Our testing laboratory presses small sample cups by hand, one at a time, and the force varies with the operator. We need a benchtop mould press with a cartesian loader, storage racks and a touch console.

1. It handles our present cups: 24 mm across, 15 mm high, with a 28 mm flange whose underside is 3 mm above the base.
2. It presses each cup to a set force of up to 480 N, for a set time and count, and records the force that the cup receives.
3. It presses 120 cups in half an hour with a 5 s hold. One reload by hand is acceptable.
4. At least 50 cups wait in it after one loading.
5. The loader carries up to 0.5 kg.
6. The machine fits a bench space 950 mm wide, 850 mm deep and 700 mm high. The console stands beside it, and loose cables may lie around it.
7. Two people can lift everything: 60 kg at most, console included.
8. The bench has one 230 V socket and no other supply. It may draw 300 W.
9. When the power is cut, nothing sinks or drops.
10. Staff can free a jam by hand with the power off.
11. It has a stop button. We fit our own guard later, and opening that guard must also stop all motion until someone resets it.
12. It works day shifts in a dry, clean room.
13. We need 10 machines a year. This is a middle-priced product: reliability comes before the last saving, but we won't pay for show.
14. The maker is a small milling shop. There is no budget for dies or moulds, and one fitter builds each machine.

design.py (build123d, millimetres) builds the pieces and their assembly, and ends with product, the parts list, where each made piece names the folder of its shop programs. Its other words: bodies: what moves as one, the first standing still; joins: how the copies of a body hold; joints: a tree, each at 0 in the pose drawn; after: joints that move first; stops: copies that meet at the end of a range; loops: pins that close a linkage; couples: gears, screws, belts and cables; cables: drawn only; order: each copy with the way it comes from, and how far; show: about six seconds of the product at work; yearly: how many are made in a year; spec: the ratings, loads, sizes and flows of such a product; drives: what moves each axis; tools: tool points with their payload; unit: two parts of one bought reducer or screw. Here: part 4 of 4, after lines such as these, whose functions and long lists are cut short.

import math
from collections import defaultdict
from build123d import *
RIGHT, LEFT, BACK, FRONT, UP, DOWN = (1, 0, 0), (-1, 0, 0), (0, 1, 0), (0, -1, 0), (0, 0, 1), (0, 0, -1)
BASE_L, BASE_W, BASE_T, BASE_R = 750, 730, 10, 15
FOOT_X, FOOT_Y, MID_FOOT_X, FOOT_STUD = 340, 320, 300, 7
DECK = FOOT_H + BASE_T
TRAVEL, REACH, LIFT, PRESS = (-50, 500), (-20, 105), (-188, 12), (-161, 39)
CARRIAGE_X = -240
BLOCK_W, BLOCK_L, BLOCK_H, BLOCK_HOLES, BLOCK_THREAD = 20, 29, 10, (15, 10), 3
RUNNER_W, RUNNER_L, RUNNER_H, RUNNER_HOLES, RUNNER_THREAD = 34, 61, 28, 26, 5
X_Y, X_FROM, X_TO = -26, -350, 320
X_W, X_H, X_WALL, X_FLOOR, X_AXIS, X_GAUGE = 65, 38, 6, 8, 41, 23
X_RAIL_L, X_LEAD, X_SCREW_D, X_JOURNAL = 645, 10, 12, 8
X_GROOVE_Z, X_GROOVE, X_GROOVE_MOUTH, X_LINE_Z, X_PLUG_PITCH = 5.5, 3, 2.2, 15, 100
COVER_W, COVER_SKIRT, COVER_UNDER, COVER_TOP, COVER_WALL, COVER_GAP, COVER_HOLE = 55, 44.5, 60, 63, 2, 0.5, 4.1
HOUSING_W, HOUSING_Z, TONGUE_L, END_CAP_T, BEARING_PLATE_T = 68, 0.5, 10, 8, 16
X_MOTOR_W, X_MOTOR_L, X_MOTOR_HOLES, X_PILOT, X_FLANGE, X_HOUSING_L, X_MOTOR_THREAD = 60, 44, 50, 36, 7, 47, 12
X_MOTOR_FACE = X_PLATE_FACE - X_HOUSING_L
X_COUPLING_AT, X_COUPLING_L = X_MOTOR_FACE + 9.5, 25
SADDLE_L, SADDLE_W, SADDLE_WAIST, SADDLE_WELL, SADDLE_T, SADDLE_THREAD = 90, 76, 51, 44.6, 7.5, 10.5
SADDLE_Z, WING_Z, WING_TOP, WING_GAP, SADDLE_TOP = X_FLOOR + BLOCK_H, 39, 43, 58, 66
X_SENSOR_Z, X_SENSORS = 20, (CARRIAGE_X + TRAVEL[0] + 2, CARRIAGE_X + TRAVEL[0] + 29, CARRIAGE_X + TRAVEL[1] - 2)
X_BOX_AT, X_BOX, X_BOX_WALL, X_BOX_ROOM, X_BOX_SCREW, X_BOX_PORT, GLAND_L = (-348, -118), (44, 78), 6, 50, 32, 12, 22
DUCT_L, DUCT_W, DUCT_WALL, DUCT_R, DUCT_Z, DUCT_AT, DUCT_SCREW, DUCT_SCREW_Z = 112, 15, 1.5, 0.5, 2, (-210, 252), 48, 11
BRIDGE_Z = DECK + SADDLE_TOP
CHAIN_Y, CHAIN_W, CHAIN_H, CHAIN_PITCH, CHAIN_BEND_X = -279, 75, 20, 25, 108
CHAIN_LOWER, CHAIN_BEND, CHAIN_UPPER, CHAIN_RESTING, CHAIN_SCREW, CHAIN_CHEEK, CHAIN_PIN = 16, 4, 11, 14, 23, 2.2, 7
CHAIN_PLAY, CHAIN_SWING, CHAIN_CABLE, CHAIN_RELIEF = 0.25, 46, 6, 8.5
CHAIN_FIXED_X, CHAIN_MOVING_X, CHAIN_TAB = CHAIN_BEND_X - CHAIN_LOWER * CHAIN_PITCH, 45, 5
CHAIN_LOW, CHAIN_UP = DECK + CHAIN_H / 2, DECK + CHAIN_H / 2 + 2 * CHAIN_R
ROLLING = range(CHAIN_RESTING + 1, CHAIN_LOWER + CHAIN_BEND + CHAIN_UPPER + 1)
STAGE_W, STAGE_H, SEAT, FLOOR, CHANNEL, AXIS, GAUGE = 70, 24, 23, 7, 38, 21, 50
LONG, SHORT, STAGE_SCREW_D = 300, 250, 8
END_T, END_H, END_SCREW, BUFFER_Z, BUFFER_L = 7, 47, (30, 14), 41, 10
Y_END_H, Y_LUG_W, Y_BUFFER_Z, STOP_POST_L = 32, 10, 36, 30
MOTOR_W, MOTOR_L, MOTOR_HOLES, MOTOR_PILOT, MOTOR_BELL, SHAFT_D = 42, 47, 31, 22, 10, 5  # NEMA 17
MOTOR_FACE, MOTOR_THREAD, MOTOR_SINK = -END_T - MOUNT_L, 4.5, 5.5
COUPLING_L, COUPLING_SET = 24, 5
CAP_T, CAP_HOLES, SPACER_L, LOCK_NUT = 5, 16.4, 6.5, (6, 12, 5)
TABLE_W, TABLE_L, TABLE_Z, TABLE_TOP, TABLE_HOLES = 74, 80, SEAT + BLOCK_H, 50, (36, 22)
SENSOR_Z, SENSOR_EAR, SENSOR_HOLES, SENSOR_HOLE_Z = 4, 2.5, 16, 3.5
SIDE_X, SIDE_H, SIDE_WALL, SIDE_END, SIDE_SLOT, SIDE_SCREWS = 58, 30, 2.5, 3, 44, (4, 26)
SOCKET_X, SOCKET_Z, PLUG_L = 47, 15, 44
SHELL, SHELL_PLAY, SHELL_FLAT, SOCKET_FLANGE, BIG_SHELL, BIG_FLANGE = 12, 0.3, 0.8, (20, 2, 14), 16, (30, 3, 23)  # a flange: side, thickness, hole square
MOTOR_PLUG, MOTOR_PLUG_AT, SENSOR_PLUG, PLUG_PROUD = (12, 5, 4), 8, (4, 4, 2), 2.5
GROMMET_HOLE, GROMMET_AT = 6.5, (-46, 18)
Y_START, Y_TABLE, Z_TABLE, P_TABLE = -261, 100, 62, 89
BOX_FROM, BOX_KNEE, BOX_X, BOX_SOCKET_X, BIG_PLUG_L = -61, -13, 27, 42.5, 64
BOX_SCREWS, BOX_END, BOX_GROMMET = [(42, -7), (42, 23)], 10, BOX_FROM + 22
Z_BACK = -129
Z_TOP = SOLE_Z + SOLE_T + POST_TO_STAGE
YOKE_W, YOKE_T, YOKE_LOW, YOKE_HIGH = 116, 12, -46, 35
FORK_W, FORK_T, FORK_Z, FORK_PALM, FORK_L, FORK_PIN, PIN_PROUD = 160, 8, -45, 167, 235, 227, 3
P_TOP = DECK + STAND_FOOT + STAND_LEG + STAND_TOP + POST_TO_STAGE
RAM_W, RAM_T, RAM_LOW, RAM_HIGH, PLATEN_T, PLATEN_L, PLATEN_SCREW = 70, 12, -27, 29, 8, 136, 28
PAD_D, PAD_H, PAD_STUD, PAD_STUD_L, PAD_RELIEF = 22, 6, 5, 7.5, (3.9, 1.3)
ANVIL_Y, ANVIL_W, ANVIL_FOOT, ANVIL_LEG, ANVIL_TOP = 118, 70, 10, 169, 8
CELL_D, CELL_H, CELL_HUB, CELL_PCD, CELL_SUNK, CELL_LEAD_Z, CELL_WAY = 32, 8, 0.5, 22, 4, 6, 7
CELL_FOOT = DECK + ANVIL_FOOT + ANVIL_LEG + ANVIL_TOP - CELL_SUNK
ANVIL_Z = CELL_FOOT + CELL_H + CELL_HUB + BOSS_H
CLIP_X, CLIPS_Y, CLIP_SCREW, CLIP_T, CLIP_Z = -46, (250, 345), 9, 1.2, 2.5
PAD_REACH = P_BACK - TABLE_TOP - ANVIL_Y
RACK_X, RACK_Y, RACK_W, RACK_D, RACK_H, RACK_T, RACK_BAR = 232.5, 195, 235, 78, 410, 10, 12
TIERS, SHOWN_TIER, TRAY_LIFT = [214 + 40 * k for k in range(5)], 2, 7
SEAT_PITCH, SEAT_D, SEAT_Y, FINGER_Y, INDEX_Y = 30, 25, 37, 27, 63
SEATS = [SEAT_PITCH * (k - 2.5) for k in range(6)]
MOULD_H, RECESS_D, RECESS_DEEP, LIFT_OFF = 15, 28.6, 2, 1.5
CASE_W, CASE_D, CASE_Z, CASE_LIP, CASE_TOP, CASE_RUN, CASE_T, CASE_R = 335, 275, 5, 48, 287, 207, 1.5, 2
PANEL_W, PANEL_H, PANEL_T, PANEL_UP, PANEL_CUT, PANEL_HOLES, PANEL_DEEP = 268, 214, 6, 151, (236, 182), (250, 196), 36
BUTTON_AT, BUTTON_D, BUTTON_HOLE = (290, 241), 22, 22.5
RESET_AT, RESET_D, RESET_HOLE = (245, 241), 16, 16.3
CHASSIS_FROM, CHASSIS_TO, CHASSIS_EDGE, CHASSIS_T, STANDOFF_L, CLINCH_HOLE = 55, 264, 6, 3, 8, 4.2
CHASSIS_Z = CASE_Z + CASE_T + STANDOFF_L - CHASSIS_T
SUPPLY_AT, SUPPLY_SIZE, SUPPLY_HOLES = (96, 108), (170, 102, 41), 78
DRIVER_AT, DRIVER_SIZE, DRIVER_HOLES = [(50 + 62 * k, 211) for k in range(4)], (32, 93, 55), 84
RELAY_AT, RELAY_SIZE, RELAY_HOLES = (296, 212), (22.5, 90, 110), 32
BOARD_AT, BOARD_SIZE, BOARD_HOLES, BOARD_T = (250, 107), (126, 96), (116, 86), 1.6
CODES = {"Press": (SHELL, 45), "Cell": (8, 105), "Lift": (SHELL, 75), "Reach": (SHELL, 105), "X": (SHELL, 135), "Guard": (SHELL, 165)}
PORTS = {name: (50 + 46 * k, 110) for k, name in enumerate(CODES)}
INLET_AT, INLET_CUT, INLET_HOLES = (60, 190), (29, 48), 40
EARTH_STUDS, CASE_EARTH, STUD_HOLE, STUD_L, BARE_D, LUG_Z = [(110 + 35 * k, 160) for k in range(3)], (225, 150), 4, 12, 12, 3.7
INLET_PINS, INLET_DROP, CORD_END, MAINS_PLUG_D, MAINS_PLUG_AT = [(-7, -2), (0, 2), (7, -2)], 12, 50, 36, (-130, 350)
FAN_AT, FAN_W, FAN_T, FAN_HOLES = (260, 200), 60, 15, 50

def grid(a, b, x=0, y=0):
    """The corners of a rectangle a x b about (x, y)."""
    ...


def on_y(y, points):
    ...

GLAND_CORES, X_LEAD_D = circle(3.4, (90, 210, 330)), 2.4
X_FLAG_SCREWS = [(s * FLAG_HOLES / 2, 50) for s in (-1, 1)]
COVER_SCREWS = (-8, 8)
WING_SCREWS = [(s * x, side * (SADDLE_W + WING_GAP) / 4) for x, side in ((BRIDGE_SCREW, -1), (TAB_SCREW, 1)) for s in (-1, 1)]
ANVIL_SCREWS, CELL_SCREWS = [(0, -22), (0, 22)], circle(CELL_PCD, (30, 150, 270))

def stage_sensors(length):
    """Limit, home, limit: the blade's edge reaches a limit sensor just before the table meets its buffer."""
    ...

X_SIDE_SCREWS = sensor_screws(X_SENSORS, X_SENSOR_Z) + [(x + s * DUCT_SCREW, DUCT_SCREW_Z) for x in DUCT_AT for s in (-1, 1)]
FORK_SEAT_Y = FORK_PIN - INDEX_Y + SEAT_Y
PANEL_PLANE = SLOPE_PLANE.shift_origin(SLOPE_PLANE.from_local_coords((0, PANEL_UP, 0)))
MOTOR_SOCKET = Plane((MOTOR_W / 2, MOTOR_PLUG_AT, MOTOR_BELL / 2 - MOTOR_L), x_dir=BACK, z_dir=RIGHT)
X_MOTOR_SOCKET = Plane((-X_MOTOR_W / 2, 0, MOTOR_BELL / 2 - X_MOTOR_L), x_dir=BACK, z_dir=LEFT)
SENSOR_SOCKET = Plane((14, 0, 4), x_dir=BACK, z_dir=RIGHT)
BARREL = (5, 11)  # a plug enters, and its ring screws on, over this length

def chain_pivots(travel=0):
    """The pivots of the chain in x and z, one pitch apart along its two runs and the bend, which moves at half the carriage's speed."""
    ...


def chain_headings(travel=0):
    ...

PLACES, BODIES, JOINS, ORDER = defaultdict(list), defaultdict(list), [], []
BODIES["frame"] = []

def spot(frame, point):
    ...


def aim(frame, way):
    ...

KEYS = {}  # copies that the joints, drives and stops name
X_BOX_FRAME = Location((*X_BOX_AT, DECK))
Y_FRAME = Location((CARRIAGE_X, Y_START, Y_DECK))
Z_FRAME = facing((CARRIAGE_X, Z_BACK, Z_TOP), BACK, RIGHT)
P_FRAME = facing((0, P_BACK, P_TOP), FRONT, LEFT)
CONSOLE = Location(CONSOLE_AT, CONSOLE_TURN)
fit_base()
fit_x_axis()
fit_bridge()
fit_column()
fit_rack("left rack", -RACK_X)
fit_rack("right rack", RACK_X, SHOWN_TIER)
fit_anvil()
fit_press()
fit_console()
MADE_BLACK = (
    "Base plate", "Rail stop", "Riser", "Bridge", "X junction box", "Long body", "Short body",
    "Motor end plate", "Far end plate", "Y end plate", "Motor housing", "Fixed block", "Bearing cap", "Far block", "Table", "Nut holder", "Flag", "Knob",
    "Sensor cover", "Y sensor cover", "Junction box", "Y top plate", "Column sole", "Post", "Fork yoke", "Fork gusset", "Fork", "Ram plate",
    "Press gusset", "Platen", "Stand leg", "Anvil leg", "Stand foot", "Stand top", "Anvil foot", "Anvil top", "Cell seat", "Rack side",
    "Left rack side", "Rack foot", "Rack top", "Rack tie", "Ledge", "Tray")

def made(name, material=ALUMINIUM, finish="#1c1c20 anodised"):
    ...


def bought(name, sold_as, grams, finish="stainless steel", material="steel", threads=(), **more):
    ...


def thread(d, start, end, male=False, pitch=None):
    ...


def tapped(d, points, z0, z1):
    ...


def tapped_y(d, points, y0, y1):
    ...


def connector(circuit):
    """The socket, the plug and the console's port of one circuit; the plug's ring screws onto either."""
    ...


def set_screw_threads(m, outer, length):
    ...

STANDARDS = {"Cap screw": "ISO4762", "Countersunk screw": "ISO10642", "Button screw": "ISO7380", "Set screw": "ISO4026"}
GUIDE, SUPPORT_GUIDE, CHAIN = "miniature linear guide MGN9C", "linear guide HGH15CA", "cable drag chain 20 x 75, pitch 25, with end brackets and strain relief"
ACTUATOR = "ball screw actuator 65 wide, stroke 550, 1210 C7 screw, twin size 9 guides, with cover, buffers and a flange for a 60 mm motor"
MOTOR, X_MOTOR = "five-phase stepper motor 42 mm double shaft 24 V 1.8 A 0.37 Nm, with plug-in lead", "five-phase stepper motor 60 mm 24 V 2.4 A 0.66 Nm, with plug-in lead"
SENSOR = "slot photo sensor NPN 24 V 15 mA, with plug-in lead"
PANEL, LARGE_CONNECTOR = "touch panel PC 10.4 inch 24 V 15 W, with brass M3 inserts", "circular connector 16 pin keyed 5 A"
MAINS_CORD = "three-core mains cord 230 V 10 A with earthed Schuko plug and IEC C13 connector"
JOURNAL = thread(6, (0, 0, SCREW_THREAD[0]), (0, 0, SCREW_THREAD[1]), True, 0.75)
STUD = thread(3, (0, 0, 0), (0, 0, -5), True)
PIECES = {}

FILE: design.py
for entry in (
    *map(made, MADE_BLACK),
    made("Sensor duct", "aluminium 6063-T6", "aluminium"), made("Y hood", "aluminium 5052-H32"), made("Shim", "stainless steel 304", "stainless steel"),
    *(made(name, finish="aluminium") for name in ("X flag", "Chassis")),
    *(made(name, "stainless steel 303", "stainless steel") for name in ("Press pad", "Anvil boss", "Spacer")),
    *(made(name, "steel DC01", "#d9dcd8 paint") for name in ("Console tray", "Console face")), made("Console back", "galvanised steel DX51D", "#d9dcd8 paint"),
    made("Controller board", "FR4", "green"),
    *({name: {"bought": f"{STANDARDS[name.rpartition(' ')[0]]} {name.rpartition(' ')[2]}", "finish": "stainless steel"}} for name in PLACES if name.rpartition(" ")[0] in STANDARDS),
    *({name: {"bought": size}} for name, size in (
        ("Socket nut", "ISO4035 M12x1"), ("Cell nut", "ISO4035 M8x1"), ("Nut M3", "ISO4032 M3"), ("Nut M4", "ISO4032 M4"), ("Earth stud", "STUD M4x12"), ("Gland", "GLAND M12"),
        ("E-clip 4", "DIN6799 4"), ("Dowel", "ISO2338 3x10"), ("Dowel 4x10", "ISO2338 4x10"), ("Standoff", "STANDOFF M3x8"), ("Clinch nut", "CLINCH M3"), ("Console foot", "FOOT 20x5"),
        ("Bearing 696 inner", "BEARING 696"), ("Bearing 696 outer", "BEARING 696"))),
    *(bought("Bearing 706 " + side, "angular contact ball bearing 706 6x17x6", grams) for side, grams in (("inner", 2), ("outer", 4))),
    bought("Lock nut M6", "ball screw lock nut RN6, M6x0.75, with locking set screw", 4, threads=[thread(6, (0, 0, 0), (0, 0, LOCK_NUT[2]), pitch=0.75)]),
    bought("Foot", "rubber machine foot 30 x 10 with M6 stud", 12, "black rubber", "rubber NBR", [thread(6, (0, 0, 0), (0, 0, FOOT_STUD), True)]),
    bought("Peg", "cone-headed locating pin 7 x 5 with M4 stud, stainless", 2, material="stainless steel", threads=[thread(4, (0, 0, 0), (0, 0, -6), True)]),
    bought("X body", ACTUATOR, 1850, "aluminium", "aluminium", tapped_y(3, X_SIDE_SCREWS, -X_W / 2, X_WALL - X_W / 2)),
    bought("X cover", ACTUATOR, 400, "aluminium", "aluminium"), bought("X rail", ACTUATOR, 245), bought("X ball screw", ACTUATOR, 590), bought("X ball nut", ACTUATOR, 125),
    bought("X saddle", ACTUATOR, 480, "aluminium", "aluminium",
           tapped(4, WING_SCREWS, SADDLE_TOP, SADDLE_TOP - SADDLE_THREAD) + tapped_y(3, X_FLAG_SCREWS, -SADDLE_W / 2, -WING_GAP / 2)),
    *(bought(name, ACTUATOR, grams, "#1c1c20 anodised", "aluminium", tapped(3, [(way * TONGUE_L / 2, y) for y in COVER_SCREWS], COVER_UNDER, COVER_UNDER - 6.5))
      for name, way, grams in (("X bearing housing", 1, 290), ("X end housing", -1, 150))),
    bought("X motor housing", ACTUATOR, 320, "#1c1c20 anodised", "aluminium", tapped(4, grid(X_MOTOR_HOLES, X_MOTOR_HOLES), 0, X_MOTOR_THREAD)),
    bought("X buffer", ACTUATOR, 1, "black rubber", "TPU"),
    *(bought(name, f"urethane stop buffer 8 x {length} with M3 stud", grams, "black rubber", "TPU", [STUD]) for name, length, grams in (("Short buffer", 5, 1), ("Buffer", 10, 1))),
    bought("Stop post", "hexagon spacer M3x30, male and female, steel", 6, threads=[thread(3, (0, 0, 0), (0, 0, -6), True), thread(3, (0, 0, STOP_POST_L), (0, 0, STOP_POST_L - 7))]),
    bought("Long rail", GUIDE, 112), bought("Short rail", GUIDE, 93),
    bought("Rail block", GUIDE, 16, threads=tapped(3, grid(BLOCK_HOLES[1], BLOCK_HOLES[0]), BLOCK_H, BLOCK_H - BLOCK_THREAD)),
    bought("Support rail", SUPPORT_GUIDE, 930),
    bought("Support block", SUPPORT_GUIDE, 180, threads=tapped(4, grid(RUNNER_HOLES, RUNNER_HOLES), RUNNER_H, RUNNER_H - RUNNER_THREAD)),
    bought("Y ball screw", "ball screw 0804 C5", 90, threads=[JOURNAL]),
    bought("Y ball nut", "ball screw 0804 C5", 50),
    bought("Upright ball screw", "ball screw 0802 C5", 110, threads=[JOURNAL]), bought("Upright ball nut", "ball screw 0802 C5", 50),
    bought("Coupling", "flexible shaft coupling 19 x 24, bores 5 and 5", 15, "aluminium", "aluminium", set_screw_threads(3, 19, COUPLING_L)),
    bought("X coupling", "flexible shaft coupling 25 x 25, bores 8 and 6", 28, "aluminium", "aluminium", set_screw_threads(4, 25, X_COUPLING_L)),
    bought("Motor case", MOTOR, 85, "#9a9a9c paint", "aluminium", tapped(3, grid(MOTOR_HOLES, MOTOR_HOLES), 0, -MOTOR_THREAD)),
    bought("Motor stator", MOTOR, 225, "#2c2b30 paint"), bought("Motor rotor", MOTOR, 90), bought("Motor plug", MOTOR, 1, "black plastic", "PA6"),
    bought("X motor stator", X_MOTOR, 400, "#2c2b30 paint"), bought("X motor rotor", X_MOTOR, 160), bought("X motor plug", X_MOTOR, 1, "black plastic", "PA6"),
    bought("Sensor", SENSOR, 3, "black plastic", "PBT-GF30"), bought("Sensor plug", SENSOR, 0.2, "black plastic", "PA6"),
    *(part for circuit in CODES for part in connector(circuit)),
    bought("Guard cap", "blind plastic cap for a 12 mm circular connector, M14x1", 3, "black plastic", "PA6", [thread(SHELL + 2, *((0, 0, z) for z in BARREL), pitch=1)]),
    *(bought(name, LARGE_CONNECTOR, grams, "#d8d2c0 paint", "aluminium", [thread(22, (0, 0, 6.5), (0, 0, 14), male, 1)]) for name, grams, male in (("Large socket", 25, True), ("Large plug", 70, False))),
    bought("Sensor gland", "cable gland M12 with a three-hole seal", 4, "black plastic", "PA6", [thread(12, (0, 0, 0), (0, 0, -8), True)]),
    bought("Cable clip", "nylon P-clip for a 3 mm cable, M4", 0.5, "black plastic", "PA6"),
    bought("Load cell", "flat load cell 1 kN, 350 ohm bridge, with an M5 hub and a sealed lead", 45, "stainless steel", "stainless steel",
           tapped(3, CELL_SCREWS, 0, CELL_H) + tapped(PAD_STUD, [(0, 0)], CELL_H + CELL_HUB, CELL_HUB)),
    bought("Chain link", CHAIN, 8, "black plastic", "PA6"), bought("Chain fixed end", CHAIN, 12, "black plastic", "PA6"),
    bought("Chain moving end", CHAIN, 12, "black plastic", "PA6"),
    bought("Touch panel", PANEL, 1300, "#55595e plastic", "ABS", tapped(3, grid(*PANEL_HOLES), 0, 5.3)), bought("Screen", PANEL, 120, "#b4b3a6 plastic", "glass"),
    bought("Screen tape", PANEL, 1, "black rubber", "foam"),
    bought("Stop button", "emergency stop button 22 mm, two break contacts 24 V 10 A", 45, "#c0281e plastic", "PC", [thread(BUTTON_D, (0, 0, 0), (0, 0, -12), True, 1)]),
    bought("Button nut", "ring nut M22x1", 3, "black plastic", "PA6", [thread(BUTTON_D, (0, 0, 0), (0, 0, 5), pitch=1)]),
    bought("Reset button", "push button 16 mm, one make contact 24 V 1 A", 12, "blue plastic", "PC", [thread(RESET_D, (0, 0, 0), (0, 0, -10), True, 1)]),
    bought("Reset nut", "ring nut M16x1", 2, "black plastic", "PA6", [thread(RESET_D, (0, 0, 0), (0, 0, 4), pitch=1)]),
    bought("Safety relay", "safety relay 24 V 2 W, two channels, monitored reset, three 6 A safety contacts and a signal contact, with screw foot", 200, "yellow plastic", "PA6 V0"),
    bought("Power supply", "enclosed switching power supply 230 V to 24 V 300 W", 650, "aluminium", "aluminium", tapped(3, [(s * SUPPLY_HOLES / 2, 0) for s in (-1, 1)], 0, 6)),
    bought("Driver", "five-phase stepper driver 24 V 2.4 A", 140, "black plastic", "aluminium"),
    bought("Mains inlet", "earthed 3-pin IEC C14 mains inlet 230 V with switch, 4 A fuse and filter", 70, "black plastic", "PA6 V0"),
    bought("Cord connector", MAINS_CORD, 25, "black plastic", "PVC"), bought("Mains plug", MAINS_CORD, 45, "black plastic", "PVC"),
    bought("Fan", "fan 60 mm 24 V 1.5 W", 35, "black plastic", "PBT-GF30"),
    bought("Grommet", "rubber grommet for a 6.5 mm hole in a 2.5 mm wall", 0.2, "black rubber", "rubber EPDM"),
    bought("Lock washer", "toothed lock washer DIN 6798 M4", 0.2),
    bought("Earth lug", "earth ring terminal M4", 0.6, "tin", "copper"),
):
    PIECES.update(entry)
PIECES["Press pad"]["threads"] = PIECES["Anvil boss"]["threads"] = [thread(PAD_STUD, (0, 0, PAD_RELIEF[1]), (0, 0, PAD_STUD_L), True)]
PIECES["Platen"]["threads"] = tapped(PAD_STUD, [(0, -PAD_REACH)], 0, PLATEN_T)


def cable(d, *runs, finish="black rubber"):
    """Each run is a body, a frame, and its (point, direction) pairs in that frame."""
    return {"d": d, "finish": finish, "through": [[body, spot(frame, p), aim(frame, Vector(way).normalized())] for body, frame, *points in runs for p, way in points]}


WORLD = Location()


def to_port(circuit, d):
    """From the bench up into that circuit's plug on the console's back."""
    x, z = PORTS[circuit]
    return "frame", CONSOLE, ((x + 45, CASE_D + 135, d / 2), (-1, -0.3, 0)), ((x, CASE_D + 100, z - 40), (0, -0.5, 1)), ((x, CASE_D + PLUG_L, z), FRONT)


def wire(d, finish, *points):
    return cable(d, ("frame", CONSOLE, *points), finish=finish)


SENSOR_END, SENSOR_LEAD_Z = SENSOR_SOCKET.origin.X + PLUG_PROUD, SENSOR_SOCKET.origin.Z
MOTOR_END = (MOTOR_W / 2 + PLUG_PROUD, MOTOR_FACE + MOTOR_SOCKET.origin.Z)


def stage_leads(body, frame):
    """The harness in the cover of an upright stage: from the plugs of its sensors and its motor to the socket."""
    socket = ((-SOCKET_X, SIDE_END, SOCKET_Z), FRONT)
    sensors = [cable(2, (body, frame, ((-STAGE_W / 2 - SENSOR_END, y, SENSOR_Z + SENSOR_LEAD_Z), (-1, -1, 0)), ((-53.5, y - 14, SENSOR_Z + 4 + 2.5 * k), FRONT), ((-53.5, 25, SENSOR_Z + 4 + 2.5 * k), FRONT), socket))
               for k, y in enumerate(stage_sensors(LONG))]
    motor = cable(3, (body, frame, ((-MOTOR_END[0], MOTOR_END[1], AXIS + MOTOR_PLUG_AT), LEFT), ((-33, MOTOR_FACE - 20, 34), BACK), ((-34, -20, 36), BACK), ((-45, 5, 44), (-0.1, 1, 0)),
                      ((*GROMMET_AT, SIDE_H + 2), DOWN), ((*GROMMET_AT, SIDE_H - 5), DOWN), socket))
    return [*sensors, motor]


def x_leads():
    """From the plugs of the travel motor and the three sensors, through the glands, to the socket. The far sensor's lead lies in the ducts and in the body's groove."""
    side, groove, duct = X_BOX[0] / 2, X_Y - X_W / 2 + 1.75, X_Y - (X_W + DUCT_W) / 2
    socket, low = ((10 - side, -X_BOX_PORT, SOCKET_Z), LEFT), DECK + X_GROOVE_Z
    motor = cable(4, ("frame", WORLD, ((X_MOTOR_FACE + X_MOTOR_SOCKET.origin.Z, X_Y - X_MOTOR_W / 2 - PLUG_PROUD, DECK + X_AXIS), FRONT)),
                  ("frame", X_BOX_FRAME, ((-side - GLAND_L, X_BOX_PORT, SOCKET_Z), RIGHT), ((10 - side, X_BOX_PORT, SOCKET_Z), RIGHT), ((0, 0, SOCKET_Z), FRONT), socket))
    far = [((285, -88, DECK + 20), RIGHT), ((324, -76, DECK + 11), (0, 1, -0.5)),
           *(((x, y, low), LEFT) for x, y in ((308, duct), (196, duct), (165, groove), (-123, groove), (-154, duct), (-266, duct))), ((-280, -95, DECK + 8), FRONT)]
    return [motor, *(cable(X_LEAD_D, ("frame", WORLD, ((x, X_Y - X_W / 2 - SENSOR_END, DECK + X_SENSOR_Z + SENSOR_LEAD_Z), FRONT), *way),
                           ("frame", X_BOX_FRAME, *(((at, u - X_BOX_PORT, SOCKET_Z + v), LEFT) for at in (side + GLAND_L, side - 8)), socket))
                     for x, way, (u, v) in zip(X_SENSORS, ([], [], far), GLAND_CORES))]


CHASSIS_TOP = CHASSIS_Z + CHASSIS_T
DRIVER_TOP, BOARD_TOP = CHASSIS_TOP + DRIVER_SIZE[2], CHASSIS_Z + STANDOFF_L + BOARD_T
TERMINALS = {"power": (-46, -40), "stop": (-24, -40), "cell": (0, -40), **{f"sensors {k}": (-42 + 26 * k, 42.5) for k in range(4)}, **{f"pulses {k}": (14 * k, 10) for k in range(4)}, "usb": (20, -12)}


def terminal(name, way=DOWN, above=7):
    return (BOARD_AT[0] + TERMINALS[name][0], BOARD_AT[1] + TERMINALS[name][1], BOARD_TOP + above), way


def supply(y):
    """Up from one of the supply's terminals, until the wire is clear of its case."""
    return [((SUPPLY_AT[0] - SUPPLY_SIZE[0] / 2 + 7, SUPPLY_AT[1] + y, CHASSIS_TOP + z), UP) for z in (18, SUPPLY_SIZE[2])]


def relay(x, y, way=UP):
    return (RELAY_AT[0] + x, RELAY_AT[1] + y, CHASSIS_TOP + RELAY_SIZE[2]), way


def port(circuit):
    return (PORTS[circuit][0], CASE_D - 10, PORTS[circuit][1]), BACK


def inlet(dx, way=BACK):
    return (INLET_AT[0] + dx, CASE_D - 35, INLET_AT[1]), way


def lug(k, way):
    return (EARTH_STUDS[k][0], CASE_D - CASE_T - LUG_Z - 0.8, EARTH_STUDS[k][1] + 13), way


COIL = [((-690 + r * math.cos(math.radians(a)), 400 + r * math.sin(math.radians(a)), 3 + a / 60), (-math.sin(math.radians(a)), math.cos(math.radians(a)), 0)) for a in range(90, 900, 90) for r in [88 - a / 40]]
PLUG_END, BOX_TERMINALS = (-SOCKET_X, -END_T - PLUG_L, SOCKET_Z), ((BOX_SOCKET_X, BOX_FROM + BOX_END, SOCKET_Z), FRONT)

# Rails: 230 V from the cord and the switched inlet (4 A fuse) to the supply, 1.6 A. The incoming earth, the supply's earth and the bond to the case
#   each have a stud of their own on the galvanised back; the bond ends on a fourth stud in the case.
#   24 V from the supply, 12.5 A, of which 10.4 A at most is drawn; the machine itself carries nothing but 24 V.
#   5 V and 3.3 V from the board's two regulators, 0.3 A and 0.03 A, behind its 1 A fuse.
# Motors: travel 2.4 A a phase (its driver draws 3 A at most); reach, lift and press 1.8 A a phase (2 A each). Each has its own driver, cable and coded port.
# Stop: the button's two contacts and the guard port lie in the two channels of the safety relay. Its three 6 A contacts feed the drivers of travel (3 A),
#   reach and lift (4 A) and press (2 A), and close again only at the reset button; its signal contact goes to the board's stop input.
#   The guard port takes the site's light curtain or door switch. Until one is fitted it has only a blind cap, and the drivers stay dead.
# Sensors: three to an axis, 24 V 15 mA each, in that axis's cable to optocouplers on the board. Load cell: the small port, to the board's amplifier.
# Touch panel: 24 V 0.6 A, USB to the board. Fan: 24 V 0.06 A. There are no brakes and no encoders.
CABLES = [
    cable(CHAIN_CABLE, ("column", Z_FRAME, (PLUG_END, FRONT), ((-SOCKET_X, -86, -5), DOWN), ((-SOCKET_X, -40, -25), BACK), ((-52, 200, -25), BACK)),
          ("carriage", WORLD, ((-318, -185, 130), (-0.2, -0.3, -1)), ((-300, -258, 74), (0.7, -0.7, 0)), ((-215, CHAIN_Y, BRIDGE_Z - CHAIN_RELIEF), RIGHT), ((-190, CHAIN_Y, BRIDGE_Z - CHAIN_RELIEF), RIGHT)),
          *((f"link {k}", PLACES["Chain link"][k - 1], ((CHAIN_PITCH / 2, 0, 0), LEFT)) for k in reversed(ROLLING)),
          ("frame", WORLD, ((CHAIN_FIXED_X + CHAIN_RESTING * CHAIN_PITCH - 12, CHAIN_Y, CHAIN_LOW), LEFT), ((CHAIN_FIXED_X - 38, CHAIN_Y, CHAIN_LOW), LEFT),
           ((-384, -245, 24), (-0.4, 1, -0.3)), ((-392, -150, 3), BACK), ((-400, 330, 3), BACK)), to_port("Lift", 6)),
    # The reach cable is tucked under the rim of the base, outside the feet, and comes out sideways
    cable(8, ("carriage", Y_FRAME, ((BOX_SOCKET_X, BOX_FROM - BIG_PLUG_L, SOCKET_Z), FRONT), ((BOX_SOCKET_X, -176, -14), (0, -0.5, -1))),
          ("frame", WORLD, ((-150, -490, 4), (1, -0.45, 0)), ((58, -576, 4), (1, -0.4, 0)), ((250, -470, 4), BACK), ((130, -346, 4), LEFT), ((-FOOT_X, -346, 4), LEFT), ((-366, -FOOT_Y, 4), BACK),
           ((-366, 120, 4), BACK), ((-430, 320, 4), BACK)), to_port("Reach", 8)),
    cable(6, ("frame", P_FRAME, (PLUG_END, FRONT), ((-36, -86, -3), (0.5, 0, -1)), ((-22, -40, -26), BACK), ((-8, 100, -40), BACK), ((0, 420, -62), BACK)),
          ("frame", WORLD, ((-10, 352, 24), (-0.3, 1, -0.1)), ((-90, 400, 3), LEFT), ((-520, 480, 3), LEFT), *COIL), to_port("Press", 6)),
    cable(6, ("frame", X_BOX_FRAME, ((-X_BOX[0] / 2 - PLUG_L, -X_BOX_PORT, SOCKET_Z), LEFT)), ("frame", WORLD, ((-485, -60, 3), BACK), ((-460, 300, 3), BACK)), to_port("X", 6)),
    cable(3, ("frame", WORLD, *(((0, ANVIL_Y + y, CELL_FOOT + CELL_LEAD_Z), BACK) for y in (CELL_D / 2, ANVIL_W / 2)), ((0, 172, 190), DOWN), ((-10, 176, 50), DOWN),
              *(((CLIP_X, y, DECK + CLIP_Z), BACK) for y in (CLIPS_Y[0] - 25, *CLIPS_Y, BASE_W / 2)), ((-110, 388, 1.5), LEFT), ((-480, 400, 1.5), LEFT)), to_port("Cell", 3)),
    *x_leads(), *stage_leads("column", Z_FRAME), *stage_leads("frame", P_FRAME),
    *(cable(2, ("carriage", Y_FRAME, ((STAGE_W / 2 + SENSOR_END, y, SENSOR_Z + SENSOR_LEAD_Z), (1, -1, 0)), ((53.5, y - 12, SENSOR_Z + 4 + 3 * k), FRONT),
                *(((SIDE_X - 7, at, SOCKET_Z - 2 + 2 * k), FRONT) for at in (52, -26)), BOX_TERMINALS)) for k, y in enumerate(stage_sensors(SHORT))),
    cable(3, ("carriage", Y_FRAME, ((*MOTOR_END, AXIS - MOTOR_PLUG_AT), (1, 1, 0)), ((24, -58, SOCKET_Z), BACK), ((BOX_X - 1, BOX_GROMMET, SOCKET_Z), RIGHT), ((BOX_X + 4, BOX_GROMMET, SOCKET_Z), RIGHT), BOX_TERMINALS)),
    wire(6.5, "black rubber", ((*MAINS_PLUG_AT, MAINS_PLUG_D / 2), RIGHT), ((-50, 362, 8), RIGHT), ((40, 375, 110), (0.3, 0, 1)), ((INLET_AT[0], CASE_D + CORD_END, INLET_AT[1] - INLET_DROP), FRONT)),
    wire(2.5, "brown plastic", *supply(34), ((30, 180, 130), (0.2, 1, 1)), inlet(-8)),
    wire(2.5, "blue plastic", *supply(25), ((34, 174, 130), (0.2, 1, 1)), inlet(0)),
    wire(2.5, "green plastic", inlet(8, FRONT), ((95, 228, 190), RIGHT), lug(0, BACK)),
    wire(2.5, "green plastic", *supply(16), ((60, 180, 135), (1, 1, 0.6)), lug(1, BACK)),
    wire(2.5, "green plastic", lug(2, FRONT), ((90, 210, 160), LEFT), ((CASE_T + LUG_Z + 0.8, CASE_EARTH[0], CASE_EARTH[1] + 13), LEFT)),
    *(wire(2.5, colour, *supply(y), ((150, 150 + y / 2, 120), (1, 0.3, 0.2)), ((280, 180, 150 + y / 2), RIGHT), relay(x, -22, DOWN)) for colour, y, x in (("red plastic", -10, -6), ("black plastic", -1, 6))),
    *(wire(2.5, "red plastic", relay(-6, 6 * k - 12), ((265, 200 + 5 * k, 145), LEFT), ((x + 8, y - 8, 115), (-0.3, 0, -1)), ((x, y - 8, DRIVER_TOP), DOWN)) for k, (x, y) in enumerate(DRIVER_AT)),
    *(wire(2.5, "black plastic", *supply(-1), ((x - 5, 165, 95), BACK), ((x, y - 16, DRIVER_TOP), DOWN)) for x, y in DRIVER_AT),
    wire(4, "grey plastic", *supply(-19), ((110, 95, 68), RIGHT), terminal("power")),
    wire(4, "grey plastic", *supply(-28), ((45, 110, 80), (0.5, 1, 0.3)), ((90, 145, 110), UP), (tuple(PANEL_PLANE.from_local_coords((-70, 20, -PANEL_DEEP))), tuple(PANEL_PLANE.z_dir))),
    *(wire(1.5, colour, *supply(y), ((130, 165, 125 + y / 3), (1, 0.5, 0.3)), ((FAN_AT[0] - 28, CASE_D - CASE_T - FAN_T, FAN_AT[1] - 15 + y / 3), BACK)) for colour, y in (("red plastic", -10), ("black plastic", -1))),
    wire(4, "grey plastic", relay(6, 8), ((*BUTTON_AT, CASE_TOP - 45), UP)),
    *(wire(1.5, "red plastic", relay(6, y), ((RESET_AT[0], RESET_AT[1] + y, CASE_TOP - 28), UP)) for y in (-3, 3)),
    wire(4, "grey plastic", relay(-2, 22), ((286, 246, 135), (0, 1, -0.5)), port("Guard")),
    wire(3, "grey plastic", relay(6, -12), ((305, 165, 130), (0, -1, -0.7)), ((260, 90, 66), (-1, -0.7, -0.3)), terminal("stop")),
    wire(4, "black plastic", terminal("usb", UP, 0.5), ((255, 140, 90), UP), (tuple(PANEL_PLANE.from_local_coords((60, 20, -PANEL_DEEP))), tuple(PANEL_PLANE.z_dir))),
    wire(3, "grey plastic", terminal("cell", UP), ((200, 130, 75), (-1, 1, 0.5)), port("Cell")),
    *(lead for k, (circuit, (x, y)) in enumerate(zip(("Press", "Lift", "Reach", "X"), DRIVER_AT)) for lead in (
        wire(4, "grey plastic", terminal(f"pulses {k}", UP), (((x + BOARD_AT[0] + TERMINALS[f"pulses {k}"][0]) / 2, 155, 92), BACK), ((x, y - 26, DRIVER_TOP), DOWN)),
        wire(5, "black plastic", ((x, y + 10, DRIVER_TOP), UP), port(circuit)),
        wire(4, "grey plastic", terminal(f"sensors {k}", UP), ((PORTS[circuit][0] + 10, 200, 118), BACK), port(circuit)))),
]

# axis: carried by, moves, range, way that counts as positive, lead, rated and peak thrust, speed
# With a screw of 90 % and its drag, the rated thrust takes half of a motor's holding torque and the peak 70 %; the press closes on a mould at 5 mm/s.
AXES = {
    "travel": ("frame", "carriage", TRAVEL, RIGHT, X_LEAD, 160, 240, 200),
    "reach": ("carriage", "column", REACH, BACK, 4, 240, 340, 60),
    "lift": ("column", "fork", LIFT, UP, 2, 480, 680, 40),
    "press": ("frame", "ram", PRESS, UP, 2, 480, 680, 30),
}
FORK_TOP, FORK_SEAT = Z_TOP - Z_TABLE + FORK_Z + FORK_T, Z_BACK + TABLE_TOP + YOKE_T + FORK_SEAT_Y
PAD_Z = P_TOP - P_TABLE + RAM_LOW - PLATEN_T - PAD_H
ON_TIER, IN_RACK = DECK + TIERS[SHOWN_TIER] - FORK_TOP, RACK_Y + SEAT_Y - FORK_SEAT
UNDER_TIER, ON_ANVIL, OVER_ANVIL, ON_MOULD = ON_TIER - PIN_PROUD - 2, ANVIL_Z - LIFT_OFF - FORK_TOP, ANVIL_Y - FORK_SEAT, ANVIL_Z + MOULD_H - PAD_Z


def chain_bends(travel=0):
    """The angle between each rolling link and the next one toward the carriage."""
    headings = chain_headings(travel) + [180]
    return {k: headings[k] - headings[k - 1] for k in reversed(ROLLING)}


PIVOTS, DRAWN = on_y(CHAIN_Y, chain_pivots()), chain_bends()
CHAIN_JOINTS = [{"name": f"link {k}", "type": "hinge", "on": f"link {k + 1}" if k < ROLLING[-1] else "carriage", "moves": f"link {k}", "at": list(PIVOTS[k]), "axis": list(BACK),
                 "range": [round(-bend - 0.1, 2), round(CHAIN_SWING - bend, 2)], "limp": True} for k, bend in DRAWN.items()]
TRAY_JOINT = {"name": "tray", "type": "slide", "on": "frame", "moves": "tray", "at": [RACK_X, RACK_Y + SEAT_Y, DECK + TIERS[SHOWN_TIER]], "axis": list(UP), "range": [0, TRAY_LIFT], "lifts_off": True}


def travelling(start, end, seconds):
    """The carriage's move, with the chain rolling along."""
    count = round(3 * abs(end - start) / CHAIN_PITCH)
    places = [start + (end - start) * k / count for k in range(1, count + 1)]
    return [{"move": {"travel": round(at, 3), **{f"link {k}": round(bend - DRAWN[k], 3) for k, bend in chain_bends(at).items()}}, "seconds": seconds / count, "steady": True} for at in places]


AT_RACK, AT_ANVIL = RACK_X - CARRIAGE_X, -CARRIAGE_X - SEATS[0]

product = {
    "name": "Four-axis mould press with tray loader",
    "yearly": 10,
    "pieces": PIECES,
    "bodies": dict(BODIES),
    "joins": JOINS,
    # Travel and reach run out fully where the fork stands between two tiers, below the raised pad. The ranges are from buffer to buffer; the limit sensors trip first.
    "joints": [joint for axis, (on, moves, stroke, way, *_) in AXES.items() for joint in (
        {"name": axis, "type": "slide", "on": on, "moves": moves, "at": KEYS[axis]["at"], "axis": list(way), "range": list(stroke), **({"after": {"lift": UNDER_TIER}} if way != UP else {})},
        {"name": axis + " rotor", "type": "hinge", "on": on, "moves": axis + " rotor", "at": KEYS[axis]["at"], "axis": list(way)})] + CHAIN_JOINTS + [TRAY_JOINT],
    "stops": [{"joint": axis, "at": at, "between": [KEYS[axis]["table"], buffer]} for axis, (_, _, stroke, way, *_) in AXES.items() for at, buffer in zip(stroke[::-1] if way == UP else stroke, KEYS[axis]["buffers"])],
    "couples": [{"follows": axis + " rotor", "drive": axis, "ratio": -360 / lead, "between": [KEYS[axis]["screw"], KEYS[axis]["nut"]], "unit": True} for axis, (_, _, _, _, lead, *_) in AXES.items()],
    "drives": [{"joint": axis, "by": KEYS[axis]["motor"], "rated": rated, "peak": peak, "speed": speed} for axis, (*_, rated, peak, speed) in AXES.items()],
    "tools": [{"on": "Fork-1", "at": [CARRIAGE_X, FORK_SEAT, FORK_TOP], "payload_kg": 0.5}, {"on": "Press pad-1", "at": [0, ANVIL_Y, PAD_Z], "payload_kg": 0}],
    "loops": [{"between": [f"link {ROLLING[0]}", "frame"], "at": list(PIVOTS[CHAIN_RESTING]), "axis": list(BACK)}],
    "cables": CABLES,
    "order": ORDER,
    "show": [
        {"move": {"lift": UNDER_TIER}, "seconds": 0.5},
        *travelling(0, AT_RACK, 1.2),
        {"move": {"reach": IN_RACK}, "seconds": 0.5},
        {"move": {"lift": ON_TIER}, "seconds": 0.2},
        {"move": {"lift": ON_TIER + TRAY_LIFT, "tray": TRAY_LIFT}, "seconds": 0.3},
        {"move": {"lift": ON_TIER, "tray": 0}, "seconds": 0.3},
        {"move": {"lift": UNDER_TIER}, "seconds": 0.2},
        {"move": {"reach": OVER_ANVIL}, "seconds": 0.5},
        *travelling(AT_RACK, AT_ANVIL, 0.7),
        {"move": {"lift": ON_ANVIL}, "seconds": 0.5},
        {"move": {"press": ON_MOULD}, "seconds": 0.8},
        {"move": {"press": 0}, "seconds": 0.6},
    ],
    "spec": {"grams": 50000, "volts": 230, "watts": 300,
             "loads": [{"on": "Anvil boss-1", "newtons": 480, "way": list(DOWN)}, {"on": "Press pad-1", "newtons": 480, "way": list(UP)}]},
}
